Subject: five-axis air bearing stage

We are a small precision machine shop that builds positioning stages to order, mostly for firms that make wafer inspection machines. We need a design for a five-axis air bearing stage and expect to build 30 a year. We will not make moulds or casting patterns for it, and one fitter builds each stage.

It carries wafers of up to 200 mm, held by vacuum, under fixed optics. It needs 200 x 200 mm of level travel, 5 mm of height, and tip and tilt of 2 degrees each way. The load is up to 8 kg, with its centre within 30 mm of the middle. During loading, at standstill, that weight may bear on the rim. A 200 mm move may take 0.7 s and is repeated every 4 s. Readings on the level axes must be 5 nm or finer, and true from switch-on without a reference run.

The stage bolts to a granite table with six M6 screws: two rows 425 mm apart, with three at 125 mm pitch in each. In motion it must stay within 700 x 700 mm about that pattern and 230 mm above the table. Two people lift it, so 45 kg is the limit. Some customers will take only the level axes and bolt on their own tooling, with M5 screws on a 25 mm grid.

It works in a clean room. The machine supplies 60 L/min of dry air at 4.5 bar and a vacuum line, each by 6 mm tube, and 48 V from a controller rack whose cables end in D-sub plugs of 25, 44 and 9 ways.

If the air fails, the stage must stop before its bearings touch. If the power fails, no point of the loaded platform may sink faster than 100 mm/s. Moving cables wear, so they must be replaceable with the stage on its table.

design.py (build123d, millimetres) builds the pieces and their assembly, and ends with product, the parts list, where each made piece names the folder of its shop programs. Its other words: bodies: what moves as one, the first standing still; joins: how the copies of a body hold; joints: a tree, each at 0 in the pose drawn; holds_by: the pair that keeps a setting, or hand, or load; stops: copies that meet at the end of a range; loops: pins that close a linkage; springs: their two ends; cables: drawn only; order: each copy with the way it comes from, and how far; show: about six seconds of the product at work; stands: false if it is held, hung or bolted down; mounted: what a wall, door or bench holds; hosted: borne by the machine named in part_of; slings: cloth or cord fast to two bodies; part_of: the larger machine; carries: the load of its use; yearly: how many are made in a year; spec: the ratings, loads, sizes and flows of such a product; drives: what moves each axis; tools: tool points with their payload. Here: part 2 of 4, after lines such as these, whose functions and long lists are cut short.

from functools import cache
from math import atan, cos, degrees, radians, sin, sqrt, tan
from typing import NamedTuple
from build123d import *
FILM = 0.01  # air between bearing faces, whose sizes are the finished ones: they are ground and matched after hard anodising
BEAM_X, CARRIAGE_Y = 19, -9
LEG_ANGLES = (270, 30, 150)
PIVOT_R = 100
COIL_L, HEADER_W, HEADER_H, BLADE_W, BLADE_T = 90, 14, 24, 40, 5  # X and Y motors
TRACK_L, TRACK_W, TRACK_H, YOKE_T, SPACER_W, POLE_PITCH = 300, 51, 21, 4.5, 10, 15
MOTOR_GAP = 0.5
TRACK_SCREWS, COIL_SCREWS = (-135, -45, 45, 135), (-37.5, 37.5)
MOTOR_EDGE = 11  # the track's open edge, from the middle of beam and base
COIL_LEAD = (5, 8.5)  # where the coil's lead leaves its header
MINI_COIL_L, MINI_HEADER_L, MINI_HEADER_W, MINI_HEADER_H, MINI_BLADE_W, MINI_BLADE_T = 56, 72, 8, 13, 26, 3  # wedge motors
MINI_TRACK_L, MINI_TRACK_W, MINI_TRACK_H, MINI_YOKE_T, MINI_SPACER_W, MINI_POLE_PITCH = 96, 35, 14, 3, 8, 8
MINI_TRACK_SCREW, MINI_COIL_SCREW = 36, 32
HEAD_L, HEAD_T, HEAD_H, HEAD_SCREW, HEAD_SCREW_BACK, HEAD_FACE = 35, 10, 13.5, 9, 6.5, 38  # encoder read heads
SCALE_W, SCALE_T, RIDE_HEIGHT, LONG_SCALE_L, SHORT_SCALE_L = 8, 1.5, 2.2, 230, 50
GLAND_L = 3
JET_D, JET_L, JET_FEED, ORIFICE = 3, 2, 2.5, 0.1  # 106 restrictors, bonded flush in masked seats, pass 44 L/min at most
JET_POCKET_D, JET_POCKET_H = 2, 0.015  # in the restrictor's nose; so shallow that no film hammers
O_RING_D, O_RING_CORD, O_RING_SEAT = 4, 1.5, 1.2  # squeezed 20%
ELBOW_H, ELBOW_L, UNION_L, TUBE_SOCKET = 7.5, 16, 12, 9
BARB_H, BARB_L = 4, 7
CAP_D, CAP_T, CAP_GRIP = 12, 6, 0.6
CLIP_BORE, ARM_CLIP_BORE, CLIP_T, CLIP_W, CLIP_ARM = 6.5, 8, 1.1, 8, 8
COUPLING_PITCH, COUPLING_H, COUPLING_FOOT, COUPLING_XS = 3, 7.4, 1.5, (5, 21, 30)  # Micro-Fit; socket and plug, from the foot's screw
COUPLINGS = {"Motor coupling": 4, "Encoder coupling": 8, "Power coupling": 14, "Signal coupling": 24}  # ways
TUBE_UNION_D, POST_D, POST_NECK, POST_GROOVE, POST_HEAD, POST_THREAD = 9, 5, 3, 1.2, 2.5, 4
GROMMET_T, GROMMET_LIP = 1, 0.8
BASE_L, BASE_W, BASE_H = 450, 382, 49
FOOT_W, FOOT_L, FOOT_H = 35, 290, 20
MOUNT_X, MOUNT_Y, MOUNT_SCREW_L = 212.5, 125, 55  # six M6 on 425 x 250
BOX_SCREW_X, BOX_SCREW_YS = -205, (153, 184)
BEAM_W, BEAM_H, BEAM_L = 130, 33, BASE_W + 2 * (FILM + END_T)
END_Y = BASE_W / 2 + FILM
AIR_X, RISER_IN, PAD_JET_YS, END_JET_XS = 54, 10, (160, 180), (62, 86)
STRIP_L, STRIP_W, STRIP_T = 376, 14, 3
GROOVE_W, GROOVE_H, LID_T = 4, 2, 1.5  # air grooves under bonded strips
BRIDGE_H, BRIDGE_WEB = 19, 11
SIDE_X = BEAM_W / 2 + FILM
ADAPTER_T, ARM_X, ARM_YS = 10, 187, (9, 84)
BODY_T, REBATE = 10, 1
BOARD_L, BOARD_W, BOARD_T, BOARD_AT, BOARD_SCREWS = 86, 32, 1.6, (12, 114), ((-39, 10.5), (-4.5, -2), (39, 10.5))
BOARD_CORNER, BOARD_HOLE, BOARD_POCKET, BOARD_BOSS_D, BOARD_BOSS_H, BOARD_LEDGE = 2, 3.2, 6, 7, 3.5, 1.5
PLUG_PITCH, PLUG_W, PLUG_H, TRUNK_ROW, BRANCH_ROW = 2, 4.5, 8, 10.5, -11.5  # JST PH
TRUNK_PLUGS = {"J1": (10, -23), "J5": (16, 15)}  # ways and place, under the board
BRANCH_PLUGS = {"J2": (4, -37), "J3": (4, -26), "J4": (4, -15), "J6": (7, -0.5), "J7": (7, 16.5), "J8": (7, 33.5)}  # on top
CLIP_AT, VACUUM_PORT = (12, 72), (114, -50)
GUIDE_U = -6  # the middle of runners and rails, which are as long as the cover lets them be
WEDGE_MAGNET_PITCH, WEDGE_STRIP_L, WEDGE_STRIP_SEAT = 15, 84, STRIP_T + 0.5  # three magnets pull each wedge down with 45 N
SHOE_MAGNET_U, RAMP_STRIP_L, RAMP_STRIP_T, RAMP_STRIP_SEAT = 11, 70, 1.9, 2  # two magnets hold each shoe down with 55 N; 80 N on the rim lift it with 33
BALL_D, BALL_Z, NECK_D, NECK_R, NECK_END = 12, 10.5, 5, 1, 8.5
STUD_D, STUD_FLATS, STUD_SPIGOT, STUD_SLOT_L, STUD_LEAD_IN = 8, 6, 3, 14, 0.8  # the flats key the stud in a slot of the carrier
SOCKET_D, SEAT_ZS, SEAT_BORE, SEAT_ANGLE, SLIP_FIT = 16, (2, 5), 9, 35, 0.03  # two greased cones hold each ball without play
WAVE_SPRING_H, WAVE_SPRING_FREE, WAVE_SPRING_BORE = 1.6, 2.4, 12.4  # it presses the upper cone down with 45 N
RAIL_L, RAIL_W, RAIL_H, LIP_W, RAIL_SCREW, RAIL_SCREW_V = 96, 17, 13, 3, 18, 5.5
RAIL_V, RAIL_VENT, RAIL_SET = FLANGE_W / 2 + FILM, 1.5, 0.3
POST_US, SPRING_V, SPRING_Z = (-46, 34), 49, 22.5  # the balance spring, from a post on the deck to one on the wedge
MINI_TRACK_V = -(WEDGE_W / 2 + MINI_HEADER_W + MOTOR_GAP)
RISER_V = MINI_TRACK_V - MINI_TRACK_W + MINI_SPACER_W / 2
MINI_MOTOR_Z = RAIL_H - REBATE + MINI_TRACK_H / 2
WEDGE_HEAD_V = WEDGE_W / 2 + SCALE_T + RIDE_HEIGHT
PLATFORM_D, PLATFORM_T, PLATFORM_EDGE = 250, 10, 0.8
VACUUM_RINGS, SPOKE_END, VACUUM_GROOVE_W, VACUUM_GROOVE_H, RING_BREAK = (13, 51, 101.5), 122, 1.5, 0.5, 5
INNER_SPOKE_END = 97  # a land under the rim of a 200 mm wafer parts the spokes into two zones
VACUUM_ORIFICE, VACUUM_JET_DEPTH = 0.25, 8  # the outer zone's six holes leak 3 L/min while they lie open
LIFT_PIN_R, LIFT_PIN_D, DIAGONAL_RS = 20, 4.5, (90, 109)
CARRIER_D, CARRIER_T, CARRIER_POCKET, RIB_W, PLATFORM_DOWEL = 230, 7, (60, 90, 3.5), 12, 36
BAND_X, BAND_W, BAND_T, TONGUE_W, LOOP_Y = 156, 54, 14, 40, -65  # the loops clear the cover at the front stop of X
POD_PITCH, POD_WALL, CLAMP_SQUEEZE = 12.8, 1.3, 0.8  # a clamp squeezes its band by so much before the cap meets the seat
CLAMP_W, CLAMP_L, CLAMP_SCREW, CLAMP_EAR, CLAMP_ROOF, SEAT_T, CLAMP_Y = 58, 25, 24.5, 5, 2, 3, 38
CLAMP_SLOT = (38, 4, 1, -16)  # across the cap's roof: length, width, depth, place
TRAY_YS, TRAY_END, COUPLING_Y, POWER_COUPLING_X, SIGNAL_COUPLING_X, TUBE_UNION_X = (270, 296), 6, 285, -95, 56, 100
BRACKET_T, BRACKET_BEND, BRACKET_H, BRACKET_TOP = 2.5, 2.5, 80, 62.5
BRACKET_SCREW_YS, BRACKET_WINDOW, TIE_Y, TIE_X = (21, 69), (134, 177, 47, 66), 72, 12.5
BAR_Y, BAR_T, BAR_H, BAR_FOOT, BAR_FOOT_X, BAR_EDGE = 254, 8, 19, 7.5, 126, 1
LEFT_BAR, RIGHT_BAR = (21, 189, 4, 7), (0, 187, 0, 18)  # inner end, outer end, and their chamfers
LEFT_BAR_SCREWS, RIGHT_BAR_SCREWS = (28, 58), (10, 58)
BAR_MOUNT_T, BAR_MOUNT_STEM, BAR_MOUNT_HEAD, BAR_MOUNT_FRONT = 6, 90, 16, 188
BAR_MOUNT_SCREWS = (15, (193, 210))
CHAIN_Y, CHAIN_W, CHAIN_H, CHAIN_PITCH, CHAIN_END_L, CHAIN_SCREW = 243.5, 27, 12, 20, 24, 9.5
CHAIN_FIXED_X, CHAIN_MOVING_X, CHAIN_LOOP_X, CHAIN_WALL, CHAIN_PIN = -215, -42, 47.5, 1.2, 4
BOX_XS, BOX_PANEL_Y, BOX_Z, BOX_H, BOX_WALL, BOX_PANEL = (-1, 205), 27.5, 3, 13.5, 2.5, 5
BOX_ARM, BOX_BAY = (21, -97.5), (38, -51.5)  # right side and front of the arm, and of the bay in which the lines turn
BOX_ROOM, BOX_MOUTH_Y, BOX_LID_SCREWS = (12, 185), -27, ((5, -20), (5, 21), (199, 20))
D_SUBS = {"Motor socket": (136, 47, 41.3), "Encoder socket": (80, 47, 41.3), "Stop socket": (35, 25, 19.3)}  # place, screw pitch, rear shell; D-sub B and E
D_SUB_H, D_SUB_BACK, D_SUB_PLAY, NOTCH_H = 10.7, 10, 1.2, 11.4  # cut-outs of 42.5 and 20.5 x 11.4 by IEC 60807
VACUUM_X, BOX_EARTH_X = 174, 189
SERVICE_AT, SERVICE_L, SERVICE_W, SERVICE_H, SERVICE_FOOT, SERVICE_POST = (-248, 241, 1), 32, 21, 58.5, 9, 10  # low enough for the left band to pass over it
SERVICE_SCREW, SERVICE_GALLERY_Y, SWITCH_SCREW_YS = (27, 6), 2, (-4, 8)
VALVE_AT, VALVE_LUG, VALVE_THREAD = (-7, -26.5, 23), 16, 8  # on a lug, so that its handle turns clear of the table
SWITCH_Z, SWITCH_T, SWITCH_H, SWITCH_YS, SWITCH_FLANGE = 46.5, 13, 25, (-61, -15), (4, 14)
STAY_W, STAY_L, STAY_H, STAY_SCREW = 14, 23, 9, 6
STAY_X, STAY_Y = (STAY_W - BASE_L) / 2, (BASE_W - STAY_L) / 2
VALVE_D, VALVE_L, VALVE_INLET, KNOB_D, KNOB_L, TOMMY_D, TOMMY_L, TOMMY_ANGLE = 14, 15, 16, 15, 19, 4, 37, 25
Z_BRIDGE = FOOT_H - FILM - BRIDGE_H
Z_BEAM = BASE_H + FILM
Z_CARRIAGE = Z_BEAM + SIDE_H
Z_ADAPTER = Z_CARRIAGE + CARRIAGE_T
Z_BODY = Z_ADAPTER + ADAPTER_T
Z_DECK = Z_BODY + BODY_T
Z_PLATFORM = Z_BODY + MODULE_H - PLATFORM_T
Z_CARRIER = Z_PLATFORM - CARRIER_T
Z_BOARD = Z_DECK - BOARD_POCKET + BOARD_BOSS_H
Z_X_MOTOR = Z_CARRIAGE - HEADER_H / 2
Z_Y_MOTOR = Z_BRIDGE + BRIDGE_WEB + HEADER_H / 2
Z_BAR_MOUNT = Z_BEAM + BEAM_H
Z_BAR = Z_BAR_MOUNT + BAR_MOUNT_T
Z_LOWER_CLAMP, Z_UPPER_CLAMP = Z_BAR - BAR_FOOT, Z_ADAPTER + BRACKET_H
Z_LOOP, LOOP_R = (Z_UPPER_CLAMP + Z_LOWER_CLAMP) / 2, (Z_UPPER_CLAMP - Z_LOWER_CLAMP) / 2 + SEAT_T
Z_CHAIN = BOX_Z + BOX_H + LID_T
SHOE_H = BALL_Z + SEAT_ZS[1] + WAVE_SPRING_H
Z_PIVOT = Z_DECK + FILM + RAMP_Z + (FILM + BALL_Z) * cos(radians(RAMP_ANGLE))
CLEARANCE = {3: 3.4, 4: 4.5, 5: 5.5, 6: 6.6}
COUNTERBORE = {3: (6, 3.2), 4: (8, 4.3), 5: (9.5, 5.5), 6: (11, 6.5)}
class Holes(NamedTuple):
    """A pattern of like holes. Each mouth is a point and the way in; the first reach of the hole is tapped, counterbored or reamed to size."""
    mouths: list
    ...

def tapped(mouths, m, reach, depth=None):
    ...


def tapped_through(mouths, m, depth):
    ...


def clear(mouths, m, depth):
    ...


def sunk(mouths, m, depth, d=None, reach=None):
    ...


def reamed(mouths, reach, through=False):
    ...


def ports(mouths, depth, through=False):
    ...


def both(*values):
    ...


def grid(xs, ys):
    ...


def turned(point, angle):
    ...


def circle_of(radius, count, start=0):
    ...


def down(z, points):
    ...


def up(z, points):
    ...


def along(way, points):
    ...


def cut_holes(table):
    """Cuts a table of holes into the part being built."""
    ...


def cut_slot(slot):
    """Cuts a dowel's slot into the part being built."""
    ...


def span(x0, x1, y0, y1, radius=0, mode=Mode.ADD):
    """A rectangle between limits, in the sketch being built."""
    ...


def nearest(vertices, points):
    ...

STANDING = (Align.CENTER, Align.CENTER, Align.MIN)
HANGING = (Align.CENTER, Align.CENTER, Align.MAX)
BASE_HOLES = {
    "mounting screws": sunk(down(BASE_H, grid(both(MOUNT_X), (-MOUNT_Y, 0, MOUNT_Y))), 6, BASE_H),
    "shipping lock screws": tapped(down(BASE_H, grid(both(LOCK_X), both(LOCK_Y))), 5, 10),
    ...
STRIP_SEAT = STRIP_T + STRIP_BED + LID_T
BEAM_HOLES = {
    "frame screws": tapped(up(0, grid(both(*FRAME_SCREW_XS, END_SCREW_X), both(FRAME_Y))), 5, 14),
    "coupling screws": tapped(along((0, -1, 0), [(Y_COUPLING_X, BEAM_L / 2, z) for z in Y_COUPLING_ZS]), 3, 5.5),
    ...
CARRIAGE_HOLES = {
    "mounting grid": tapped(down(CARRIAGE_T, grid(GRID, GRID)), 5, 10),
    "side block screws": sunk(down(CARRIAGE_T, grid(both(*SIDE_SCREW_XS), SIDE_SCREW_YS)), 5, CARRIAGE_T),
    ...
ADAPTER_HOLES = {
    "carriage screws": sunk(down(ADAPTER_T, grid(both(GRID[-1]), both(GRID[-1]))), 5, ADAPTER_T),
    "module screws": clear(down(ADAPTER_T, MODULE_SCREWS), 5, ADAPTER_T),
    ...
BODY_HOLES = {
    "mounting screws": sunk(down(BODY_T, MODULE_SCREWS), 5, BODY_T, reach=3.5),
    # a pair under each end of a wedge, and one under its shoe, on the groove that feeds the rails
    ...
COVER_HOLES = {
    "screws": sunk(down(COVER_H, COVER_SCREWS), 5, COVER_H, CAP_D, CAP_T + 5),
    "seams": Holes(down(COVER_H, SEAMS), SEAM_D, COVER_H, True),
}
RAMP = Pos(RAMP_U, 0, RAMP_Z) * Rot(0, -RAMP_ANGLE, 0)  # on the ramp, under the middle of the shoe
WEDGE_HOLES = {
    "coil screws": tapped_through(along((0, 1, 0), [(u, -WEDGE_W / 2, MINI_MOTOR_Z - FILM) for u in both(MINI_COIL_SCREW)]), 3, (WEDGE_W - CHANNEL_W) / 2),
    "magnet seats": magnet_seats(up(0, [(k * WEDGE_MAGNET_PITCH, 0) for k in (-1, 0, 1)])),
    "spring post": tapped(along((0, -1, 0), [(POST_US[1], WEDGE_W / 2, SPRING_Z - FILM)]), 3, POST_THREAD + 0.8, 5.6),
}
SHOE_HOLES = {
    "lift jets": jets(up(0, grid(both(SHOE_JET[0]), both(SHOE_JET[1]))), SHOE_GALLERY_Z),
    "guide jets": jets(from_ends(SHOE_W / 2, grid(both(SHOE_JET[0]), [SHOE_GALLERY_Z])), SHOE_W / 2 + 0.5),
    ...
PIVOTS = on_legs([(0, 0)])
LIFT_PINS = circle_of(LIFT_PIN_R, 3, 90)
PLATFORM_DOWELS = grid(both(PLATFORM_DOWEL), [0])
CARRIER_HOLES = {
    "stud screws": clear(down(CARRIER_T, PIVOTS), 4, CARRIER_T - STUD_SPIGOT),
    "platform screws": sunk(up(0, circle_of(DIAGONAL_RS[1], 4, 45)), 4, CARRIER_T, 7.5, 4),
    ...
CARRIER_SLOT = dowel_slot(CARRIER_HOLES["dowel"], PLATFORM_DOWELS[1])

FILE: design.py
def make_carrier():
    inner, outer, depth = CARRIER_POCKET
    with BuildPart() as carrier:
        Cylinder(CARRIER_D / 2, CARRIER_T, align=STANDING)
        with BuildSketch() as pockets:  # between six ribs
            Circle(outer)
            Circle(inner, mode=Mode.SUBTRACT)
            with PolarLocations(outer / 2, 6):
                Rectangle(outer + 2, RIB_W, mode=Mode.SUBTRACT)
            fillet(pockets.vertices(), 6.5)
        extrude(amount=depth, mode=Mode.SUBTRACT)
        for depth, over, taper in ((STUD_SPIGOT, 0, 0), (STUD_LEAD_IN, 2 * STUD_LEAD_IN, 45)):
            with BuildSketch():  # slots for the studs' flats, with a lead-in
                with PolarLocations(PIVOT_R, 3, LEG_ANGLES[0]):
                    SlotOverall(STUD_SLOT_L + over, STUD_FLATS + over)
            extrude(amount=depth, taper=taper, mode=Mode.SUBTRACT)
        with BuildSketch(Plane.XY.offset(CARRIER_T)):  # vacuum channels to the platform's twelve holes
            Circle(VACUUM_RINGS[1] + GROOVE_W / 2)
            Circle(VACUUM_RINGS[1] - GROOVE_W / 2, mode=Mode.SUBTRACT)
            with PolarLocations((VACUUM_RINGS[1] + VACUUM_RINGS[2]) / 2, 6):
                SlotCenterToCenter(VACUUM_RINGS[2] - VACUUM_RINGS[1], GROOVE_W)
        extrude(amount=-GROOVE_H, mode=Mode.SUBTRACT)
        cut_holes(CARRIER_HOLES)
        cut_slot(CARRIER_SLOT)
    return carrier.part


PLATFORM_HOLES = {
    "stud screws": sunk(down(PLATFORM_T, PIVOTS), 4, PLATFORM_T, 9, 4.5),
    "inner vacuum holes": Holes(down(PLATFORM_T, circle_of(VACUUM_RINGS[1], 6)), 3, PLATFORM_T, True),
    "outer vacuum holes": Holes(down(PLATFORM_T, circle_of(VACUUM_RINGS[2], 6)), 2, PLATFORM_T, True, "counterbore", JET_D, VACUUM_JET_DEPTH),
    "lift pins": Holes(down(PLATFORM_T, LIFT_PINS), LIFT_PIN_D, PLATFORM_T, True),
    "diagonal holes": tapped_through(down(PLATFORM_T, [p for r in DIAGONAL_RS for p in circle_of(r, 4, 45)]), 4, PLATFORM_T),
    "dowels": reamed(up(0, PLATFORM_DOWELS), 4),
}
SPOKES = ((VACUUM_RINGS[0], INNER_SPOKE_END), (VACUUM_RINGS[2], SPOKE_END))


def make_platform():
    with BuildPart() as platform:
        Cylinder(PLATFORM_D / 2, PLATFORM_T, align=STANDING)
        chamfer(platform.edges().sort_by(Axis.Z)[-1], PLATFORM_EDGE)
        with BuildSketch(Plane.XY.offset(PLATFORM_T)):  # an inner zone for a 200 mm wafer, and an outer one for plates up to 250
            for radius in VACUUM_RINGS[1::-1]:
                Circle(radius + VACUUM_GROOVE_W / 2)
                Circle(radius - VACUUM_GROOVE_W / 2, mode=Mode.SUBTRACT)
            for angle in LEG_ANGLES:
                SlotArc(CenterArc((0, 0), VACUUM_RINGS[2], angle + RING_BREAK, 120 - 2 * RING_BREAK, mode=Mode.PRIVATE), VACUUM_GROOVE_W)
            for start, end in SPOKES:
                with PolarLocations((start + end) / 2, 6):
                    SlotCenterToCenter(end - start, VACUUM_GROOVE_W)
        extrude(amount=-VACUUM_GROOVE_H, mode=Mode.SUBTRACT)
        cut_holes(PLATFORM_HOLES)
    return platform.part


def make_junction_board():
    with BuildPart() as board:
        with BuildSketch():
            RectangleRounded(BOARD_L, BOARD_W, BOARD_CORNER)
            with Locations(*BOARD_SCREWS):
                Circle(BOARD_HOLE / 2, mode=Mode.SUBTRACT)
        extrude(amount=BOARD_T)
    return board.part


# ================================================================ cable management and services
def bracket_holes(side, ties):
    """Holes of a band bracket. Its origin is at the foot of the wall's inner face; side is 1 on the right."""
    return {
        "arm screws": clear(along((-side, 0, 0), [(side * BRACKET_T, y, ADAPTER_T / 2) for y in BRACKET_SCREW_YS]), 4, BRACKET_T),
        "clamp screws": tapped_through(down(BRACKET_H, [(side * (BAND_X - ARM_X + x), CLAMP_Y) for x in both(CLAMP_SCREW)]), 3, BRACKET_T),
        "tie holes": Holes(down(BRACKET_H, [(side * (BAND_X - ARM_X + x), TIE_Y) for x in both(*ties)]), 3.5, BRACKET_T, True),
    }


LEFT_BRACKET_HOLES, RIGHT_BRACKET_HOLES = bracket_holes(-1, [CLAMP_SCREW]), bracket_holes(1, [TIE_X, CLAMP_SCREW])


def band_bracket(side, holes):
    x0, x1, y0, y1 = BRACKET_WINDOW
    with BuildPart() as bracket:
        with BuildSketch(Plane.XZ.offset(-ARM_YS[1])) as section:
            span(0, BRACKET_T, 0, BRACKET_H)
            span(-BRACKET_TOP, 0, BRACKET_H - BRACKET_T, BRACKET_H)
            fillet(nearest(section.vertices(), [(0, BRACKET_H - BRACKET_T)]), BRACKET_BEND)
            fillet(nearest(section.vertices(), [(BRACKET_T, BRACKET_H)]), BRACKET_BEND + BRACKET_T)
        extrude(amount=ARM_YS[1] - ARM_YS[0])
        with BuildSketch(Plane.XY.offset(BRACKET_H)):  # window for the leads
            span(x0 - ARM_X, x1 - ARM_X, y0, y1, 2)
        extrude(amount=-BRACKET_T, mode=Mode.SUBTRACT)
        if side < 0:
            mirror(about=Plane.YZ, mode=Mode.REPLACE)
        cut_holes(holes)
    return bracket.part


def make_left_bracket():
    return band_bracket(-1, LEFT_BRACKET_HOLES)


def make_right_bracket():
    return band_bracket(1, RIGHT_BRACKET_HOLES)


CLAMP_H = BAND_T + CLAMP_ROOF - CLAMP_SQUEEZE
CLAMP_HOLES = {"screws": sunk(down(CLAMP_H, grid(both(CLAMP_SCREW), [0])), 3, CLAMP_H)}


def make_clamp_cap():
    with BuildPart() as cap:
        with BuildSketch() as outline:
            span(-CLAMP_W / 2, CLAMP_W / 2, CLAMP_EAR - CLAMP_L, CLAMP_EAR, 1.5)
            span(-TONGUE_W / 2, TONGUE_W / 2, -CLAMP_EAR, CLAMP_EAR, mode=Mode.SUBTRACT)
            fillet(nearest(outline.vertices(), grid(both(TONGUE_W / 2), [-CLAMP_EAR])), 3.5)
        extrude(amount=CLAMP_H)
        Box(TONGUE_W, 2 * CLAMP_L, BAND_T - CLAMP_SQUEEZE, align=STANDING, mode=Mode.SUBTRACT)
        length, width, depth, place = CLAMP_SLOT
        with BuildSketch(Plane.XY.offset(CLAMP_H)):
            with Locations((0, place)):
                SlotOverall(length, width)
        extrude(amount=-depth, mode=Mode.SUBTRACT)
        cut_holes(CLAMP_HOLES)
    return cap.part


def seat_outline():
    with BuildSketch() as outline:
        span(-CLAMP_W / 2, CLAMP_W / 2, CLAMP_EAR - CLAMP_L, CLAMP_EAR, 1.5)
        with GridLocations(2 * CLAMP_SCREW, 0, 2, 1):
            Circle(CLEARANCE[3] / 2, mode=Mode.SUBTRACT)
    return outline.sketch


def make_clamp_seat():
    outline = seat_outline()
    with BuildPart() as seat:
        extrude(outline, SEAT_T, (0, 0, 1))
    return seat.part


def tray_holes(side, *places):
    """A tray hangs under its bar, turned over; its origin is between the clamp's screws."""
    return {"coupling screws": tapped_through(down(SEAT_T, [(x - side * BAND_X, BAR_Y - y) for x, y in places]), 3, SEAT_T)}


TUBE_Y = BAR_Y - CLAMP_EAR + CLAMP_L + 12  # where the inner pod's tube has turned
LEFT_TRAY_HOLES, RIGHT_TRAY_HOLES = tray_holes(-1, (POWER_COUPLING_X, COUPLING_Y)), tray_holes(1, (SIGNAL_COUPLING_X, COUPLING_Y), (TUBE_UNION_X, TUBE_Y))


def band_tray(side, last_screw, holes):
    """The seat of a lower clamp, with a wing for the couplings of its band."""
    outline = seat_outline()
    with BuildPart() as tray:
        with BuildSketch():
            add(outline)
            span(-side * CLAMP_W / 6, last_screw - side * (BAND_X + TRAY_END), *[BAR_Y - y for y in TRAY_YS], 3)
        extrude(amount=SEAT_T)
        cut_holes(holes)
    return tray.part


def make_left_tray(holes=LEFT_TRAY_HOLES):
    return band_tray(-1, POWER_COUPLING_X, holes)


def make_right_tray(holes=RIGHT_TRAY_HOLES):
    return band_tray(1, SIGNAL_COUPLING_X, holes)


def bar_holes(side, screws):
    return {
        "mount screws": tapped(up(0, [(side * x, 0) for x in screws]), 3, 8.5),
        "clamp screws": tapped(up(-BAR_FOOT, [(side * (BAND_X + x), 0) for x in both(CLAMP_SCREW)]), 3, 7),
    }


LEFT_BAR_HOLES, RIGHT_BAR_HOLES = bar_holes(-1, LEFT_BAR_SCREWS), bar_holes(1, RIGHT_BAR_SCREWS)


def band_bar(side, sizes, holes):
    inner, outer, inner_chamfer, outer_chamfer = sizes
    with BuildPart() as bar:
        with BuildSketch(Plane.XZ) as outline:
            span(side * inner, side * outer, 0, BAR_H)
            span(side * BAR_FOOT_X, side * outer, -BAR_FOOT, 0)
            fillet(nearest(outline.vertices(), [(side * BAR_FOOT_X, 0)]), 5.5)
            chamfer(nearest(outline.vertices(), [(side * outer, BAR_H)]), outer_chamfer)
            if inner_chamfer:
                chamfer(nearest(outline.vertices(), [(side * inner, BAR_H)]), inner_chamfer)
        extrude(amount=BAR_T / 2, both=True)
        chamfer(bar.faces().filter_by(Axis.Y).edges(), BAR_EDGE)
        cut_holes(holes)
    return bar.part


def make_left_bar():
    return band_bar(-1, LEFT_BAR, LEFT_BAR_HOLES)


def make_right_bar():
    return band_bar(1, RIGHT_BAR, RIGHT_BAR_HOLES)


CHAIN_SCREW_IN, MOVING_END_SCREWS = 4, (4, 13)
BAR_MOUNT_HOLES = {  # the origin is under the middle of the bars
    "beam screws": sunk(down(BAR_MOUNT_T, grid(both(BAR_MOUNT_SCREWS[0]), [y - BAR_Y for y in BAR_MOUNT_SCREWS[1]])), 4, BAR_MOUNT_T, reach=2),
    "chain screws": clear(down(BAR_MOUNT_T, [(CHAIN_MOVING_X + x, CHAIN_Y - CHAIN_SCREW - BAR_Y) for x in MOVING_END_SCREWS]), 3, BAR_MOUNT_T),
    "bar screws": sunk(up(0, [(-x, 0) for x in LEFT_BAR_SCREWS] + [(x, 0) for x in RIGHT_BAR_SCREWS]), 3, BAR_MOUNT_T),
}


def make_bar_mount():
    with BuildPart() as mount:
        with BuildSketch() as outline:
            Rectangle(BEAM_W, BAR_MOUNT_HEAD)
            span(-BAR_MOUNT_STEM / 2, BAR_MOUNT_STEM / 2, BAR_MOUNT_FRONT - BAR_Y, 0)
            fillet(nearest(outline.vertices(), grid(both(BAR_MOUNT_STEM / 2), [-BAR_MOUNT_HEAD / 2, BAR_MOUNT_FRONT - BAR_Y])), 6.5)
        extrude(amount=BAR_MOUNT_T)
        cut_holes(BAR_MOUNT_HOLES)
    return mount.part


SERVICE_HOLES = {
    "box screws": sunk(up(0, grid([SERVICE_SCREW[0]], both(SERVICE_SCREW[1]))), 3, SERVICE_FOOT),
    "air inlet": tapped(along((1, 0, 0), [VALVE_AT]), 8, VALVE_THREAD + 2, SERVICE_POST / 2 - VALVE_AT[0] + 1.5),
    "gallery": tapped(down(SERVICE_H, [(SERVICE_POST / 2, SERVICE_GALLERY_Y)]), 6, 7.5, SERVICE_H - VALVE_AT[2] + 3.5),
    "air outlet": tapped(along((0, -1, 0), [(SERVICE_POST / 2, SERVICE_W / 2, VALVE_AT[2])]), 5, 5.2, SERVICE_W / 2 - VALVE_AT[1]),
    "switch port": ports(along((-1, 0, 0), [(SERVICE_POST, SERVICE_GALLERY_Y, SWITCH_Z)]), SERVICE_POST / 2),
    "switch screws": tapped(along((-1, 0, 0), [(SERVICE_POST, y, SWITCH_Z) for y in SWITCH_SCREW_YS]), 3, 7),
}


def make_service_bracket():
    with BuildPart() as bracket:
        with BuildSketch(Plane.XZ) as outline:
            span(0, SERVICE_L, 0, SERVICE_FOOT)
            span(0, SERVICE_POST, 0, SERVICE_H)
            fillet(nearest(outline.vertices(), [(SERVICE_POST, SERVICE_FOOT)]), 6.5)
        extrude(amount=SERVICE_W / 2, both=True)
        x, y, z = VALVE_AT
        with BuildSketch(Plane.XZ.offset(SERVICE_W / 2)):  # the valve's lug
            span(x, SERVICE_POST, z - VALVE_LUG / 2, z + VALVE_LUG / 2)
        extrude(amount=VALVE_LUG / 2 - y - SERVICE_W / 2)
        cut_holes(SERVICE_HOLES)
    return bracket.part


STAY_HOLES = {"screws": sunk(down(STAY_H, grid([0], both(STAY_SCREW))), 4, STAY_H)}


def make_switch_stay():
    with BuildPart() as stay:
        Box(STAY_W, STAY_L, STAY_H, align=STANDING)
        cut_holes(STAY_HOLES)
    return stay.part


# The connector box opens upward, and its sockets lift out with the chain's lines while the stage stays on its table.
BOX_LUG_L, BOX_LUG_Z, BOX_FLOOR, SOCKET_Z = 10, SERVICE_AT[2] + SERVICE_FOOT - BOX_Z, BOX_H - NOTCH_H, BOX_H - NOTCH_H / 2
CHAIN_BOX_SCREWS = grid([CHAIN_SCREW_IN], both(CHAIN_SCREW))
BOX_HOLES = {
    "base screws": sunk(up(0, [(BOX_SCREW_X - CHAIN_FIXED_X, y - CHAIN_Y) for y in BOX_SCREW_YS]), 6, FOOT_H - BOX_Z),
    "service bracket screws": tapped_through(up(BOX_LUG_Z, [(SERVICE_AT[0] + SERVICE_SCREW[0] - CHAIN_FIXED_X, SERVICE_AT[1] + y - CHAIN_Y) for y in both(SERVICE_SCREW[1])]), 3, BOX_H - BOX_LUG_Z),
    "lid screws": tapped(down(BOX_H, BOX_LID_SCREWS), 3, 6),
    "chain screws": tapped(down(BOX_H, CHAIN_BOX_SCREWS), 3, 7),
    "jack screws": tapped_through(along((0, -1, 0), [(x + dx, BOX_PANEL_Y, SOCKET_Z) for x, pitch, _ in D_SUBS.values() for dx in both(pitch / 2)]), 3, BOX_PANEL),
    "vacuum union": tapped_through(along((0, -1, 0), [(VACUUM_X, BOX_PANEL_Y, SOCKET_Z)]), 8, BOX_PANEL),
    "earth screw": tapped(along((0, -1, 0), [(BOX_EARTH_X, BOX_PANEL_Y, SOCKET_Z)]), 4, 7.5),
}


@cache
def box_outline():
    with BuildSketch() as outline:
        span(*BOX_XS, -CHAIN_W / 2, BOX_PANEL_Y)
        span(BOX_XS[0], BOX_BAY[0], BOX_BAY[1], 0)
        fillet(nearest(outline.vertices(), [(BOX_BAY[0], -CHAIN_W / 2), BOX_BAY]), 6.5)
        fillet(nearest(outline.vertices(), [(BOX_XS[0], BOX_PANEL_Y), *grid(BOX_XS[1:], (-CHAIN_W / 2, BOX_PANEL_Y))]), 3)
    return outline.sketch


def make_connector_box():
    plain, left = box_outline(), BOX_XS[0]
    with BuildPart() as box:
        with BuildSketch() as outline:
            add(plain)
            span(left, *BOX_ARM, 0)
            fillet(nearest(outline.vertices(), [(BOX_ARM[0], BOX_BAY[1])]), 6.5)
        extrude(amount=BOX_H)
        with BuildSketch(Plane.XY.offset(BOX_H)) as lug:  # for the service bracket
            add(outline.sketch_local)
            span(left - BOX_LUG_L, left, *both(CHAIN_W / 2))
            fillet(nearest(lug.vertices(), grid([left], both(CHAIN_W / 2))), 6.5)
        extrude(amount=BOX_LUG_Z - BOX_H)
        with BuildSketch():  # pad under the base's corner
            add(outline.sketch_local)
            span(*BOX_XS, BOX_ARM[1], BASE_W / 2 - 2 - CHAIN_Y, mode=Mode.INTERSECT)
        extrude(amount=FOOT_H - BOX_Z)
        right, front, side = BOX_BAY[0] - BOX_WALL, BOX_BAY[1] + BOX_WALL, BOX_WALL - CHAIN_W / 2
        with BuildSketch(Plane.XY.offset(BOX_FLOOR)) as room:  # from the mouth through the bay to the sockets
            span(*BOX_ROOM, side, BOX_PANEL_Y - BOX_PANEL, 3.5)
            span(BOX_ROOM[0], right, front, 0)
            span(left, right, front, BOX_MOUTH_Y)
            fillet(nearest(room.vertices(), [(right, side), (right, front), (BOX_ROOM[0], BOX_MOUTH_Y)]), 8)
            for x, _, shell in D_SUBS.values():
                span(*[x + dx for dx in both((shell + D_SUB_PLAY) / 2)], 0, BOX_PANEL_Y)
        extrude(amount=NOTCH_H, mode=Mode.SUBTRACT)
        cut_holes(BOX_HOLES)
    return box.part


def make_box_lid():
    outline = box_outline()
    with BuildPart() as lid:
        extrude(outline, LID_T, (0, 0, 1))
        with Locations(*BOX_LID_SCREWS, *CHAIN_BOX_SCREWS):
            Hole(CLEARANCE[3] / 2)
    return lid.part


# ================================================================ bought pieces
CAP_HEAD = {3: (5.5, 2.5), 4: (7, 3), 5: (8.5, 4), 6: (10, 5), 8: (13, 4), 10: (16, 5)}  # head, key


@cache
def make_cap_screw(m, length):
    head, key = CAP_HEAD[m]
    with BuildPart() as screw:
        Cylinder(head / 2, m, align=STANDING)
        Cylinder(m / 2, length, align=HANGING)
        with BuildSketch(Plane.XY.offset(m)):
            RegularPolygon(key / 2, 6, major_radius=False)
        extrude(amount=-0.55 * m, mode=Mode.SUBTRACT)
    return screw.part


@cache
def make_button_screw(m, length):
    head, height, key = {3: (5.7, 1.65, 2), 4: (7.6, 2.2, 2.5)}[m]
    with BuildPart() as screw:
        Cylinder(head / 2, height, align=STANDING)
        fillet(screw.edges().sort_by(Axis.Z)[-1], 0.85 * height)
        Cylinder(m / 2, length, align=HANGING)
        with BuildSketch(Plane.XY.offset(height)):
            RegularPolygon(key / 2, 6, major_radius=False)
        extrude(amount=-0.6 * height, mode=Mode.SUBTRACT)
    return screw.part


@cache
def make_screw_plug(m, length):
    with BuildPart() as plug:
        Cylinder(m / 2, length, align=HANGING)
        with BuildSketch():
            RegularPolygon(m / 4, 6, major_radius=False)
        extrude(amount=-0.4 * length, mode=Mode.SUBTRACT)
    return plug.part


@cache
def make_pin(d, length):
    with BuildPart() as pin:
        Cylinder(d / 2, length, align=STANDING)
        chamfer(pin.edges().filter_by(GeomType.CIRCLE), min(0.4, length / 15))
    return pin.part


@cache
def make_restrictor(orifice=ORIFICE):
    with BuildPart() as restrictor:
        Cylinder(JET_D / 2 - 0.02, JET_L, align=STANDING)
        Cylinder(0.75, JET_L - 0.5, align=STANDING, mode=Mode.SUBTRACT)
        with Locations((0, 0, JET_L)):
            CounterBoreHole(orifice / 2, JET_POCKET_D / 2, JET_POCKET_H)
    return restrictor.part


@cache
def make_o_ring():
    with BuildPart() as ring:
        Torus((O_RING_D + O_RING_CORD) / 2, O_RING_CORD / 2)
    return ring.part


@cache
def make_wave_spring():
    with BuildPart() as spring:
        Cylinder(SOCKET_D / 2 - 0.2, WAVE_SPRING_H, align=STANDING)
        Hole(WAVE_SPRING_BORE / 2)
    return spring.part


@cache
def make_spring_post(height):
    """A stud with a groove for a spring's hook at this height."""
    with BuildPart() as post:
        with BuildSketch(Plane.XZ):
            span(0, 1.5, -POST_THREAD, 0)
            span(0, POST_D / 2, 0, height + POST_HEAD)
            span(POST_NECK / 2, POST_D, *[height + z for z in both(POST_GROOVE / 2)], mode=Mode.SUBTRACT)
        revolve(axis=Axis.Z)
        with BuildSketch(Plane.XY.offset(height + POST_HEAD)):
            RegularPolygon(1, 6, major_radius=False)
        extrude(amount=-1.5, mode=Mode.SUBTRACT)
    return post.part


@cache
def make_bumper(d, height, m):
    with BuildPart() as bumper:
        Cylinder(d / 2, height, align=STANDING)
        fillet(bumper.edges().sort_by(Axis.Z)[-1], d / 20)
        Hole(COUNTERBORE[m][0] / 2)
    return bumper.part


@cache
def make_bumper_bush(height, m):
    """The screw clamps this, not the rubber."""
    d, sunk_by = COUNTERBORE[m]
    with BuildPart() as bush:
        Cylinder(d / 2, height - sunk_by, align=STANDING)
        Hole(CLEARANCE[m] / 2)
    return bush.part


@cache
def make_cover_cap():
    with BuildPart() as cap:
        Cylinder(CAP_D / 2 - 0.05, CAP_T, align=STANDING)
        with Locations(*[(0, 0, k * CAP_T / 3) for k in (1, 2)]):  # ribs
            Cylinder((CAP_D + CAP_GRIP) / 2, 1)
    return cap.part


@cache
def make_grommet():
    x0, x1, y0, y1 = BRACKET_WINDOW
    with BuildPart() as grommet:
        with BuildSketch():
            for over, mode in ((GROMMET_LIP, Mode.ADD), (-GROMMET_T, Mode.SUBTRACT)):
                RectangleRounded(x1 - x0 + 2 * over, y1 - y0 + 2 * over, 2 + over, mode=mode)
        extrude(amount=BRACKET_T / 2 + GROMMET_T, both=True)
        with BuildSketch():  # groove for the sheet
            Rectangle(2 * (x1 - x0), 2 * (y1 - y0))
            RectangleRounded(x1 - x0, y1 - y0, 2, mode=Mode.SUBTRACT)
        extrude(amount=BRACKET_T / 2, both=True, mode=Mode.SUBTRACT)
    return grommet.part


def make_clip(bore):
    """A P-clip; the origin is under its screw."""
    radius = bore / 2 + CLIP_T
    with BuildPart() as clip:
        with BuildSketch(Plane.XZ):
            span(-CLIP_ARM, CLIP_W / 2, 0, 2 * CLIP_T)
            with Locations((-CLIP_ARM, radius)):
                Circle(radius)
                Circle(bore / 2, mode=Mode.SUBTRACT)
        extrude(amount=CLIP_W / 2, both=True)
        Hole(CLEARANCE[3] / 2)
    return clip.part


COUPLING_Z = COUPLING_FOOT + COUPLING_H / 2


def coupling_foot(width):
    with BuildPart() as foot:
        with BuildSketch():
            span(-CLIP_W / 2, COUPLING_XS[1], *both(width / 2), 1)
            Circle(CLEARANCE[3] / 2, mode=Mode.SUBTRACT)
        extrude(amount=COUPLING_FOOT)
    return foot.part


@cache
def make_coupling(name):
    """A socket on its foot, with its latched plug; the origin is under the foot's screw."""
    start, mouth, end = COUPLING_XS
    width = COUPLINGS[name] * COUPLING_PITCH / 2 + 0.85
    foot = coupling_foot(width)
    with BuildPart() as coupling:
        add(foot)
        with BuildSketch(Plane.XY.offset(COUPLING_Z)):
            span(start, mouth, *both(width / 2))
            span(mouth, end, *both(width / 2 - 0.3))
        extrude(amount=COUPLING_H / 2, both=True)
        with Locations((mouth + 2, 0, COUPLING_FOOT + COUPLING_H)):
            Box(11, 3.4, 2, align=STANDING)  # latch
    return coupling.part


def make_tube_union():
    start, _, end = COUPLING_XS
    foot = coupling_foot(TUBE_UNION_D)
    with BuildPart() as union:
        add(foot)
        with Locations(Plane(((start + end) / 2, 0, COUPLING_Z), z_dir=(1, 0, 0))):
            Cylinder(TUBE_UNION_D / 2, end - start)
            Cylinder(2, end - start, mode=Mode.SUBTRACT)
    return union.part

def magnet_track(length, width, height, yoke, spacer, pitch, blade, holes):
    """Two steel yokes on a spacer, lined with magnets. The origin is in the middle of the open edge."""
    magnet = (height - blade) / 2 - yoke - MOTOR_GAP
    with BuildPart() as track:
        with BuildSketch(Plane.YZ):
            span(-width, 0, -height / 2, height / 2)
            span(spacer - width, 0, yoke - height / 2, height / 2 - yoke, mode=Mode.SUBTRACT)
        extrude(amount=length / 2, both=True)
        with Locations(*[(0, (spacer - width) / 2, z) for z in both(blade / 2 + MOTOR_GAP + magnet / 2)]):
            with GridLocations(pitch, 0, round(length / pitch), 1):
                Box(0.8 * pitch, width - spacer - 4, magnet)
        cut_holes(holes)
    return track.part


TRACK_HOLES = {"screws": sunk(down(TRACK_H / 2, grid(TRACK_SCREWS, [SPACER_W / 2 - TRACK_W])), 4, TRACK_H)}
MINI_TRACK_HOLES = {"screws": sunk(down(MINI_TRACK_H / 2, grid(both(MINI_TRACK_SCREW), [MINI_SPACER_W / 2 - MINI_TRACK_W])), 3, MINI_TRACK_H)}
COIL_HOLES = {"screws": tapped(down(HEADER_H / 2, grid(COIL_SCREWS, [MOTOR_GAP + HEADER_W / 2])), 4, 10)}
MINI_COIL_HOLES = {"screws": sunk(along((0, 1, 0), [(x, MOTOR_GAP, 0) for x in both(MINI_COIL_SCREW)]), 3, MINI_HEADER_W)}
HEAD_HOLES = {"screws": sunk(down(HEAD_H, grid(both(HEAD_SCREW), [-HEAD_SCREW_BACK])), 3, HEAD_H)}


@cache
def make_track():
    return magnet_track(TRACK_L, TRACK_W, TRACK_H, YOKE_T, SPACER_W, POLE_PITCH, BLADE_T, TRACK_HOLES)


@cache
def make_wedge_track():
    return magnet_track(MINI_TRACK_L, MINI_TRACK_W, MINI_TRACK_H, MINI_YOKE_T, MINI_SPACER_W, MINI_POLE_PITCH, MINI_BLADE_T, MINI_TRACK_HOLES)


def motor_coil(length, header, blade, lead, holes):
    """Coils cast into a blade on an aluminium header, with the gland of its lead."""
    with BuildPart() as coil:
        with Locations((0, MOTOR_GAP, 0)):
            Box(*header, align=(Align.CENTER, Align.MIN, Align.CENTER))
            Box(length, *blade, align=(Align.CENTER, Align.MAX, Align.CENTER))
        with Locations(Plane((-header[0] / 2, *lead), z_dir=(-1, 0, 0))):
            Cylinder(2.5, GLAND_L, align=STANDING)
        cut_holes(holes)
    return coil.part


@cache
def make_coil():
    return motor_coil(COIL_L, (COIL_L, HEADER_W, HEADER_H), (BLADE_W, BLADE_T), COIL_LEAD, COIL_HOLES)


MINI_LEAD = (MOTOR_GAP + MINI_HEADER_W / 2, 0)


@cache
def make_wedge_coil():
    return motor_coil(MINI_COIL_L, (MINI_HEADER_L, MINI_HEADER_W, MINI_HEADER_H), (MINI_BLADE_W, MINI_BLADE_T), MINI_LEAD, MINI_COIL_HOLES)


@cache
def make_read_head():
    with BuildPart() as head:
        with BuildSketch():
            span(-HEAD_L / 2, HEAD_L / 2, -HEAD_T, 0, 1)
        extrude(amount=HEAD_H)
        with Locations((0, 0, HEAD_H / 2)):
            Box(12, 1, 6, mode=Mode.SUBTRACT)  # optical window
        with Locations(Plane((HEAD_L / 2, -HEAD_T / 2, HEAD_H / 2), z_dir=(1, 0, 0))):
            Cylinder(2.5, GLAND_L, align=STANDING)
        cut_holes(HEAD_HOLES)
    return head.part


@cache
def make_scale(length):
    with BuildPart() as spar:
        Box(length, SCALE_T, SCALE_W, align=(Align.CENTER, Align.MIN, Align.CENTER))
    return spar.part


@cache
def make_plug(ways):
    with BuildPart() as plug:
        Box(ways * PLUG_PITCH + 1.9, PLUG_W, PLUG_H - 2, align=STANDING)
        Box(ways * PLUG_PITCH + 1.2, PLUG_W - 0.8, PLUG_H, align=STANDING)
    return plug.part


@cache
def make_d_sub(name):
    _, pitch, shell = D_SUBS[name]
    with BuildPart() as socket:
        with BuildSketch():
            RectangleRounded(pitch + 6, 12.5, 1)
            with GridLocations(pitch, 0, 2, 1):
                Circle(1.6, mode=Mode.SUBTRACT)
        extrude(amount=1)
        with BuildSketch() as mouth:
            Trapezoid(shell - 2.3, D_SUB_H - 2.4, 80)
            fillet(mouth.vertices(), 2)
        extrude(amount=7)
        with BuildSketch():
            RectangleRounded(shell, D_SUB_H, 2)
        extrude(amount=-D_SUB_BACK)
    return socket.part


@cache
def make_jack_screw():
    with BuildPart() as screw:
        with BuildSketch():
            RegularPolygon(2.4, 6, major_radius=False)
        extrude(amount=5)
        Cylinder(1.5, 5.5, align=HANGING)
        with Locations((0, 0, 5)):
            Cylinder(1.1, 4, align=HANGING, mode=Mode.SUBTRACT)
    return screw.part


def air_fitting(m, thread, key, height, tube, leg=None, socket=0):
    """A fitting on a male thread: straight, or with a leg (its height and length) toward +x. A push-in fitting has a socket for its tube."""
    bore = 0.6 * tube
    mouth = Plane((leg[1], 0, leg[0]), z_dir=(-1, 0, 0)) if leg else Plane((0, 0, height), z_dir=(0, 0, -1))
    with BuildPart() as fitting:
        Cylinder(m / 2, thread, align=HANGING)
        with BuildSketch():
            RegularPolygon(key / 2, 6, major_radius=False)
        extrude(amount=key / 3)
        Cylinder(key / 2 - 0.1, height, align=STANDING)
        with Locations(mouth):
            if leg:
                Cylinder(min(key / 2 - 0.3, height - leg[0] - 0.1), leg[1], align=STANDING)
                Cylinder(bore / 2, leg[1] + bore / 2 + 0.2, align=STANDING, mode=Mode.SUBTRACT)
            if socket:
                Cylinder(tube / 2, socket, align=STANDING, mode=Mode.SUBTRACT)
        with Locations((0, 0, -thread)):
            Cylinder(bore / 2 - 0.05, thread + (leg[0] if leg else height), align=STANDING, mode=Mode.SUBTRACT)
    return fitting.part


@cache
def make_elbow():
    return air_fitting(5, 4, 8, ELBOW_H + 4, 4, (ELBOW_H, ELBOW_L), TUBE_SOCKET)


@cache
def make_union():
    return air_fitting(5, 4, 8, UNION_L, 4, socket=TUBE_SOCKET)


@cache
def make_vacuum_union():
    return air_fitting(8, D_SUB_BACK, 11, UNION_L, 6, socket=TUBE_SOCKET)


@cache
def make_barb_elbow():
    return air_fitting(3, 3, 4.5, BARB_H + 2, 2.5, (BARB_H, BARB_L))


@cache
def make_barb():
    return air_fitting(3, 3, 4.5, BARB_L, 2.5)


def make_valve_body():
    with BuildPart() as valve:
        Cylinder(4, VALVE_THREAD, align=HANGING)
        Cylinder(VALVE_D / 2, VALVE_L, align=STANDING)
        with Locations(Plane((0, 0, VALVE_L / 2), z_dir=(1, 0, 0))):
            Cylinder(VALVE_D / 2 - 0.5, VALVE_INLET, align=STANDING)
        with Locations(Plane((VALVE_INLET, 0, VALVE_L / 2), z_dir=(-1, 0, 0))):
            Cylinder(3, TUBE_SOCKET, align=STANDING, mode=Mode.SUBTRACT)  # push-in socket for 6 mm tube
            Cylinder(1.25, VALVE_INLET, align=STANDING, mode=Mode.SUBTRACT)
        with Locations((0, 0, -VALVE_THREAD)):
            Cylinder(1.25, VALVE_THREAD + VALVE_L / 2, align=STANDING, mode=Mode.SUBTRACT)
        with Locations((0, 0, VALVE_L)):
            Cylinder(4.03, VALVE_L - 3, align=HANGING, mode=Mode.SUBTRACT)
    return valve.part


def make_valve_plug():
    with BuildPart() as plug:
        with Locations((0, 0, VALVE_L + 0.05)):
            Cylinder(KNOB_D / 2, KNOB_L, align=STANDING)
            fillet(plug.edges().sort_by(Axis.Z)[-1], 4)
            Cylinder(4, VALVE_L - 3, align=HANGING)
        with Locations(Plane((0, 0, VALVE_L + 7.5), z_dir=(*turned((0, 1), TOMMY_ANGLE), 0))):
            Cylinder(TOMMY_D / 2, TOMMY_L)
        with Locations(Plane((0, 0, VALVE_L / 2), z_dir=(1, 0, 0))):
            Cylinder(1.25, 5, align=STANDING, mode=Mode.SUBTRACT)
        Cylinder(1.25, VALVE_L / 2 + 1.25, align=STANDING, mode=Mode.SUBTRACT)
    return plug.part


SWITCH_HOLES = {"screws": clear(along((-1, 0, 0), [(SWITCH_FLANGE[0], y, 0) for y in SWITCH_SCREW_YS]), 3, SWITCH_FLANGE[0])}


def make_pressure_switch():
    with BuildPart() as switch:
        with BuildSketch() as outline:
            span(0, SWITCH_T, *SWITCH_YS)
            fillet(outline.vertices().group_by(Axis.Y)[0], 5)
            fillet(outline.vertices().group_by(Axis.Y)[-1].sort_by(Axis.X)[-1], 4)
        extrude(amount=SWITCH_H / 2, both=True)
        with BuildSketch():  # port flange
            span(0, SWITCH_FLANGE[0], SWITCH_YS[1], SERVICE_W / 2 + 1)
        extrude(amount=SWITCH_FLANGE[1] / 2, both=True)
        cut_holes(SWITCH_HOLES)
    return switch.part


BAND_UPPER_END, BAND_LOWER_END = CARRIAGE_Y + CLAMP_Y + CLAMP_EAR - LOOP_Y, BAR_Y - CLAMP_EAR + CLAMP_L - LOOP_Y


@cache
def make_band():
    """The jacket of a flat cable: three pods for its cores and tube, and one each side for a support. The origin is the loop's centre."""
    middle, pod_h = LOOP_R + BAND_T / 2, BAND_T - 2 * POD_WALL
    with BuildPart() as band:
        with BuildLine(Plane.YZ) as way:
            Line((BAND_UPPER_END, middle), (0, middle))
            CenterArc((0, 0), middle, 90, 180)
            Line((0, -middle), (BAND_LOWER_END, -middle))
        with BuildSketch(Plane((0, BAND_UPPER_END, middle), (1, 0, 0), (0, -1, 0))):
            RectangleRounded(BAND_W, BAND_T, 1.5)
            with GridLocations(POD_PITCH, 0, 3, 1):
                RectangleRounded(POD_PITCH - POD_WALL, pod_h, 2, mode=Mode.SUBTRACT)
            for side in (-1, 1):
                span(side * TONGUE_W / 2, side * (BAND_W / 2 - POD_WALL), -pod_h / 2, pod_h / 2, 2, Mode.SUBTRACT)
        sweep(path=way.line)
        with Locations((0, BAND_UPPER_END, middle), (0, BAND_LOWER_END, -middle)):  # the side pods are cut back for the clamps
            with GridLocations(TONGUE_W - 0.1 + CLAMP_L, 0, 2, 1):
                Box(CLAMP_L, 2 * CLAMP_L, BAND_T, mode=Mode.SUBTRACT)
    return band.part


CHAIN_RISE = Z_BAR_MOUNT - CHAIN_H - Z_CHAIN
CHAIN_UPPER_END = BEAM_X + CHAIN_MOVING_X - CHAIN_FIXED_X
FIXED_END_HOLES = {"screws": sunk(down(CHAIN_H, CHAIN_BOX_SCREWS), 3, CHAIN_H)}
MOVING_END_HOLES = {"screws": tapped(down(CHAIN_H, grid(MOVING_END_SCREWS, [-CHAIN_SCREW])), 3, 8)}


def chain_end(holes):
    """An end bracket with its strain relief, and the eye that takes the last link's pin."""
    with BuildPart() as end:
        with BuildSketch(Plane.XZ):
            span(0, CHAIN_END_L - CHAIN_H / 2 - 0.5, 0, CHAIN_H)
        extrude(amount=CHAIN_W / 2, both=True)
        with BuildSketch(*[Plane.XZ.offset(y) for y in both((CHAIN_W - CHAIN_WALL) / 2)]):
            span(0, CHAIN_END_L, 0, CHAIN_H)
            with Locations((CHAIN_END_L, CHAIN_H / 2)):
                Circle(CHAIN_H / 2)
                Circle(CHAIN_PIN / 2 + 0.05, mode=Mode.SUBTRACT)
        extrude(amount=CHAIN_WALL / 2, both=True)
        cut_holes(holes)
    return end.part


def make_cable_chain():
    """The links round their cables; the origin is under the fixed end."""
    low, high, loop = CHAIN_H / 2, CHAIN_H / 2 + CHAIN_RISE, CHAIN_LOOP_X - CHAIN_FIXED_X
    with BuildLine(Plane.XZ) as way:
        Line((CHAIN_END_L, low), (loop, low))
        CenterArc((loop, (low + high) / 2), CHAIN_RISE / 2, -90, 180)
        Line((loop, high), (CHAIN_UPPER_END + CHAIN_END_L, high))
    path = way.wire()
    count = 2 * int(path.length / CHAIN_PITCH / 2) + 1
    pins = [Vector(p.X, p.Z) for p in (path @ (k / count) for k in range(count + 1))]
    with BuildPart() as chain:
        for outer in (0, 1):  # side plates and cross bars, of inner and outer links by turns
            links, side = list(zip(pins[outer::2], pins[outer + 1::2])), CHAIN_W / 2 - CHAIN_WALL * (1.5 - outer) - 0.1
            with BuildSketch(*[Plane.XZ.offset(y) for y in both(side)]):
                for a, b in links:
                    SlotCenterPoint((a + b) / 2, b, CHAIN_H - 0.3 * (1 - outer))
            extrude(amount=CHAIN_WALL / 2, both=True)
            with BuildSketch(Plane.XZ):
                with Locations(*[Location((a + b) / 2, Vector(1, 0).get_signed_angle(b - a, Vector(0, 0, 1))) for a, b in links]):
                    with GridLocations(0, CHAIN_H - CHAIN_WALL - 0.6, 1, 2):
                        Rectangle(7, CHAIN_WALL)
            extrude(amount=side, both=True)
        with BuildSketch(*[Plane.XZ.offset(y) for y in both(CHAIN_W / 2 - CHAIN_WALL)]):
            with Locations(*pins):
                Circle(CHAIN_PIN / 2)
        extrude(amount=CHAIN_WALL, both=True)
        with BuildSketch(Plane((CHAIN_END_L, 0, low), (0, 1, 0), (1, 0, 0))):
            Rectangle(CHAIN_W - 4 * CHAIN_WALL + 0.4, 2)
        sweep(path=path)
    return chain.part


# ================================================================ places
TABLE = Pos(0, 0, MOUNT_SCREW_L + COUNTERBORE[6][1] - BASE_H)  # the feet; the mounting screws stand out below them
BEAM = TABLE * Pos(BEAM_X, 0, 0)
CARRIAGE = BEAM * Pos(0, CARRIAGE_Y, 0)
CHAIN_FOOT, SERVICE = TABLE * Pos(CHAIN_FIXED_X, CHAIN_Y, 0), TABLE * Pos(SERVICE_AT)
HALF_TURN, TURNED_OVER = Rot(0, 0, 180), Rot(180, 0, 0)
UP, DOWN, REAR, FRONT, LEFT, RIGHT = (0, 0, 1), (0, 0, -1), (0, 1, 0), (0, -1, 0), (-1, 0, 0), (1, 0, 0)
LEGS = [CARRIAGE * Pos(0, 0, Z_DECK) * Rot(0, 0, angle) * Pos(PIVOT_R, 0, 0) for angle in LEG_ANGLES]
X_MOTOR, Y_MOTOR = Pos(MOTOR_EDGE, 0, Z_X_MOTOR) * Rot(0, 0, -90), Pos(0, MOTOR_EDGE, Z_Y_MOTOR) * Rot(0, 180, 0)
BEYOND_HEAD = Pos(0, RIDE_HEIGHT, HEAD_H / 2)
X_HEAD, Y_HEAD = Plane((HEAD_FACE, 0, Z_CARRIAGE), (0, 1, 0), (0, 0, -1)).location, Pos(0, HEAD_FACE, Z_BRIDGE + BRIDGE_H)
CLAMPS = [CARRIAGE * Pos(x, CLAMP_Y, Z_UPPER_CLAMP) for x in both(BAND_X)] + [BEAM * Pos(x, BAR_Y, Z_LOWER_CLAMP) * TURNED_OVER for x in both(BAND_X)]
BOARD = CARRIAGE * Pos(*BOARD_AT, Z_BOARD)
PLUG_AT = {**{ref: BOARD * Pos(x, TRUNK_ROW, 0) * TURNED_OVER for ref, (_, x) in TRUNK_PLUGS.items()},
           **{ref: BOARD * Pos(x, BRANCH_ROW, BOARD_T) for ref, (_, x) in BRANCH_PLUGS.items()}}
VALVE = SERVICE * Plane(VALVE_AT, (0, -1, 0), (-1, 0, 0)).location

AT = {  # where the copies of each piece stand
    "Base": [TABLE],
    "Beam": [BEAM * Pos(0, 0, Z_BEAM)],
    "Beam strip": [BEAM * Pos(x, 0, Z_BEAM + BEAM_H - STRIP_SEAT) for x in both(AIR_X)],
    "Preload strip": [BEAM * Pos(x, 0, Z_BEAM + BEAM_H - STRIP_T) for x in both(AIR_X)],
    "End block": [BEAM * turn * Pos(0, END_Y, FOOT_H - FILM) for turn in (HALF_TURN, Rot())],
    "Bridge": [BEAM * Pos(0, 0, Z_BRIDGE)],
    "Bridge strip": [BEAM * Pos(x, 0, Z_BRIDGE) for x in both(AIR_X)],
    "Carriage top": [CARRIAGE * Pos(0, 0, Z_CARRIAGE)],
    "Side block": [CARRIAGE * turn * Pos(SIDE_X, 0, Z_BEAM) for turn in (HALF_TURN, Rot())],
    "Adapter": [CARRIAGE * Pos(0, 0, Z_ADAPTER)],
    "Module body": [CARRIAGE * Pos(0, 0, Z_BODY)],
    "Gallery plate": [CARRIAGE * Pos(0, 0, Z_BODY)],
    "Wedge strip": [leg * Pos(0, 0, -WEDGE_STRIP_SEAT) * Rot(0, 0, 90) for leg in LEGS],
    "Cover": [CARRIAGE * Pos(0, 0, Z_DECK - REBATE)],
    "Guide rail": [leg * Pos(GUIDE_U, 0, 0) * turn * Pos(0, RAIL_V, -REBATE) for leg in LEGS for turn in (HALF_TURN, Rot())],
    "Track riser": [leg * Pos(0, RISER_V, 0) for leg in LEGS],
    "Wedge": [leg * Pos(0, 0, FILM) for leg in LEGS],
    "Ramp strip": [leg * Pos(0, 0, FILM) * RAMP * Pos(0, 0, -RAMP_STRIP_T) * Rot(0, 0, 90) for leg in LEGS],
    "Balance spring": [leg * Plane((POST_US[0] + POST_D / 2, SPRING_V, SPRING_Z), z_dir=RIGHT).location for leg in LEGS],
    "Shoe": [leg * Pos(0, 0, FILM) * RAMP * Pos(0, 0, FILM) for leg in LEGS],
    "Pivot stud": [leg * Pos(0, 0, Z_PIVOT - Z_DECK) for leg in LEGS],
    "Carrier": [CARRIAGE * Pos(0, 0, Z_CARRIER)],
    "Platform": [CARRIAGE * Pos(0, 0, Z_PLATFORM)],
    "Junction board": [BOARD],
    "Left bracket": [CARRIAGE * Pos(-ARM_X, 0, Z_ADAPTER)],
    "Right bracket": [CARRIAGE * Pos(ARM_X, 0, Z_ADAPTER)],
    "Clamp seat": CLAMPS[:2], "Left tray": CLAMPS[2:3], "Right tray": CLAMPS[3:],
    "Clamp cap": [clamp * Pos(0, 0, SEAT_T) for clamp in CLAMPS],
    "Left bar": [BEAM * Pos(0, BAR_Y, Z_BAR)],
    "Right bar": [BEAM * Pos(0, BAR_Y, Z_BAR)],
    "Bar mount": [BEAM * Pos(0, BAR_Y, Z_BAR_MOUNT)],
    "Service bracket": [SERVICE],
    "Switch stay": [TABLE * Pos(STAY_X, STAY_Y, BASE_H)],
    "Connector box": [CHAIN_FOOT * Pos(0, 0, BOX_Z)],
    "Box lid": [CHAIN_FOOT * Pos(0, 0, BOX_Z + BOX_H)],
    "Y track": [TABLE * Y_MOTOR], "Y coil": [BEAM * Y_MOTOR], "X track": [BEAM * X_MOTOR], "X coil": [CARRIAGE * X_MOTOR],
    "Wedge track": [leg * Pos(0, MINI_TRACK_V, MINI_MOTOR_Z) for leg in LEGS],
    "Wedge coil": [leg * Pos(0, MINI_TRACK_V, MINI_MOTOR_Z) for leg in LEGS],
    "Read head": [BEAM * Y_HEAD, CARRIAGE * X_HEAD, *[leg * Pos(GUIDE_U, WEDGE_HEAD_V, RAIL_H - REBATE) * HALF_TURN for leg in LEGS]],
    "Long scale": [TABLE * Y_HEAD * BEYOND_HEAD, BEAM * X_HEAD * BEYOND_HEAD],
    "Flat cable band": [BEAM * Pos(x, LOOP_Y, Z_LOOP) for x in both(BAND_X)],
    "Cable chain": [CHAIN_FOOT * Pos(0, 0, Z_CHAIN)], "Chain fixed end": [CHAIN_FOOT * Pos(0, 0, Z_CHAIN)],
    "Chain moving end": [CHAIN_FOOT * Pos(CHAIN_UPPER_END, 0, Z_CHAIN + CHAIN_RISE)],
    "Grommet": [CARRIAGE * Pos(x, sum(BRACKET_WINDOW[2:]) / 2, Z_UPPER_CLAMP - BRACKET_T / 2) for x in both(sum(BRACKET_WINDOW[:2]) / 2)],
    "Lead clip": [CARRIAGE * Pos(*CLIP_AT, Z_DECK)],
    "Pressure switch": [SERVICE * Pos(SERVICE_POST, 0, SWITCH_Z)],
    "Valve body": [VALVE], "Valve plug": [VALVE],
    "Trunk plug": [PLUG_AT["J1"]], "Signal plug": [PLUG_AT["J5"]],
    "Motor plug": [PLUG_AT[ref] for ref in ("J2", "J3", "J4")],
    "Encoder plug": [PLUG_AT[ref] for ref in ("J6", "J7", "J8")],
    **{name: [CHAIN_FOOT * Plane((x, BOX_PANEL_Y, BOX_Z + SOCKET_Z), RIGHT, REAR).location] for name, (x, _, _) in D_SUBS.items()},
}


def in_holes(piece, holes, depth=None):
    """A place in each of these holes of each copy, z outward: on the counterbore's floor, at the mouth, or at the depth given."""
    depth = holes.reach * (holes.step == "counterbore") if depth is None else depth
    return [place * Plane(Vector(point) + Vector(way) * depth, z_dir=-Vector(way)).location for place in AT[piece] for point, way in holes.mouths]


def facing(place, toward):
    """The same place, turned about its z so that x points that way."""
    return Plane(place.position, toward, Plane(place).z_dir).location


def raised(places, height):
    return [place * Pos(0, 0, height) for place in places]


SEAL = O_RING_SEAT / 2
Y_FEET, X_FEET = in_holes("Beam", BEAM_HOLES["coupling screws"]), in_holes("Carriage top", CARRIAGE_HOLES["coupling screws"])
TRAY_FEET = in_holes("Left tray", LEFT_TRAY_HOLES["coupling screws"]) + in_holes("Right tray", RIGHT_TRAY_HOLES["coupling screws"])
AT |= {
    "Ball seat": [ball * turn for ball in raised(AT["Shoe"], BALL_Z) for turn in (TURNED_OVER, Rot())],
    "Wave spring": raised(AT["Shoe"], SHOE_H - WAVE_SPRING_H),
    "Ball retainer": raised(AT["Shoe"], SHOE_H),
    "Deck post": in_holes("Module body", BODY_HOLES["spring posts"]),
    "Wedge post": in_holes("Wedge", WEDGE_HOLES["spring post"]),
    "Motor coupling": [facing(Y_FEET[0], LEFT), facing(X_FEET[0], LEFT)],
    "Encoder coupling": [facing(Y_FEET[1], LEFT), facing(X_FEET[1], RIGHT)],
    "Power coupling": [facing(TRAY_FEET[0], LEFT)], "Signal coupling": [facing(TRAY_FEET[1], RIGHT)], "Tube union": [facing(TRAY_FEET[2], RIGHT)],
    "Harness clip": [facing(place, UP) for place in in_holes("Adapter", ADAPTER_HOLES["clip screws"])],
    "Short scale": [head * BEYOND_HEAD for head in AT["Read head"][2:]],
    "Preload magnet": in_holes("Carriage top", CARRIAGE_HOLES["magnet seats"]),
    "Wedge magnet": in_holes("Wedge", WEDGE_HOLES["magnet seats"]),
    "Shoe magnet": in_holes("Shoe", SHOE_HOLES["magnet seats"]),
    "Base bumper": in_holes("Base", BASE_HOLES["bumper screws"]),
    "Beam bumper": in_holes("Beam", BEAM_HOLES["bumper screws"]),
    "Wedge stop": in_holes("Module body", BODY_HOLES["stop screws"]),
    "Cover cap": in_holes("Cover", COVER_HOLES["screws"], CAP_T),
    "Beam restrictor": in_holes("Beam", BEAM_HOLES["lift jets"]),
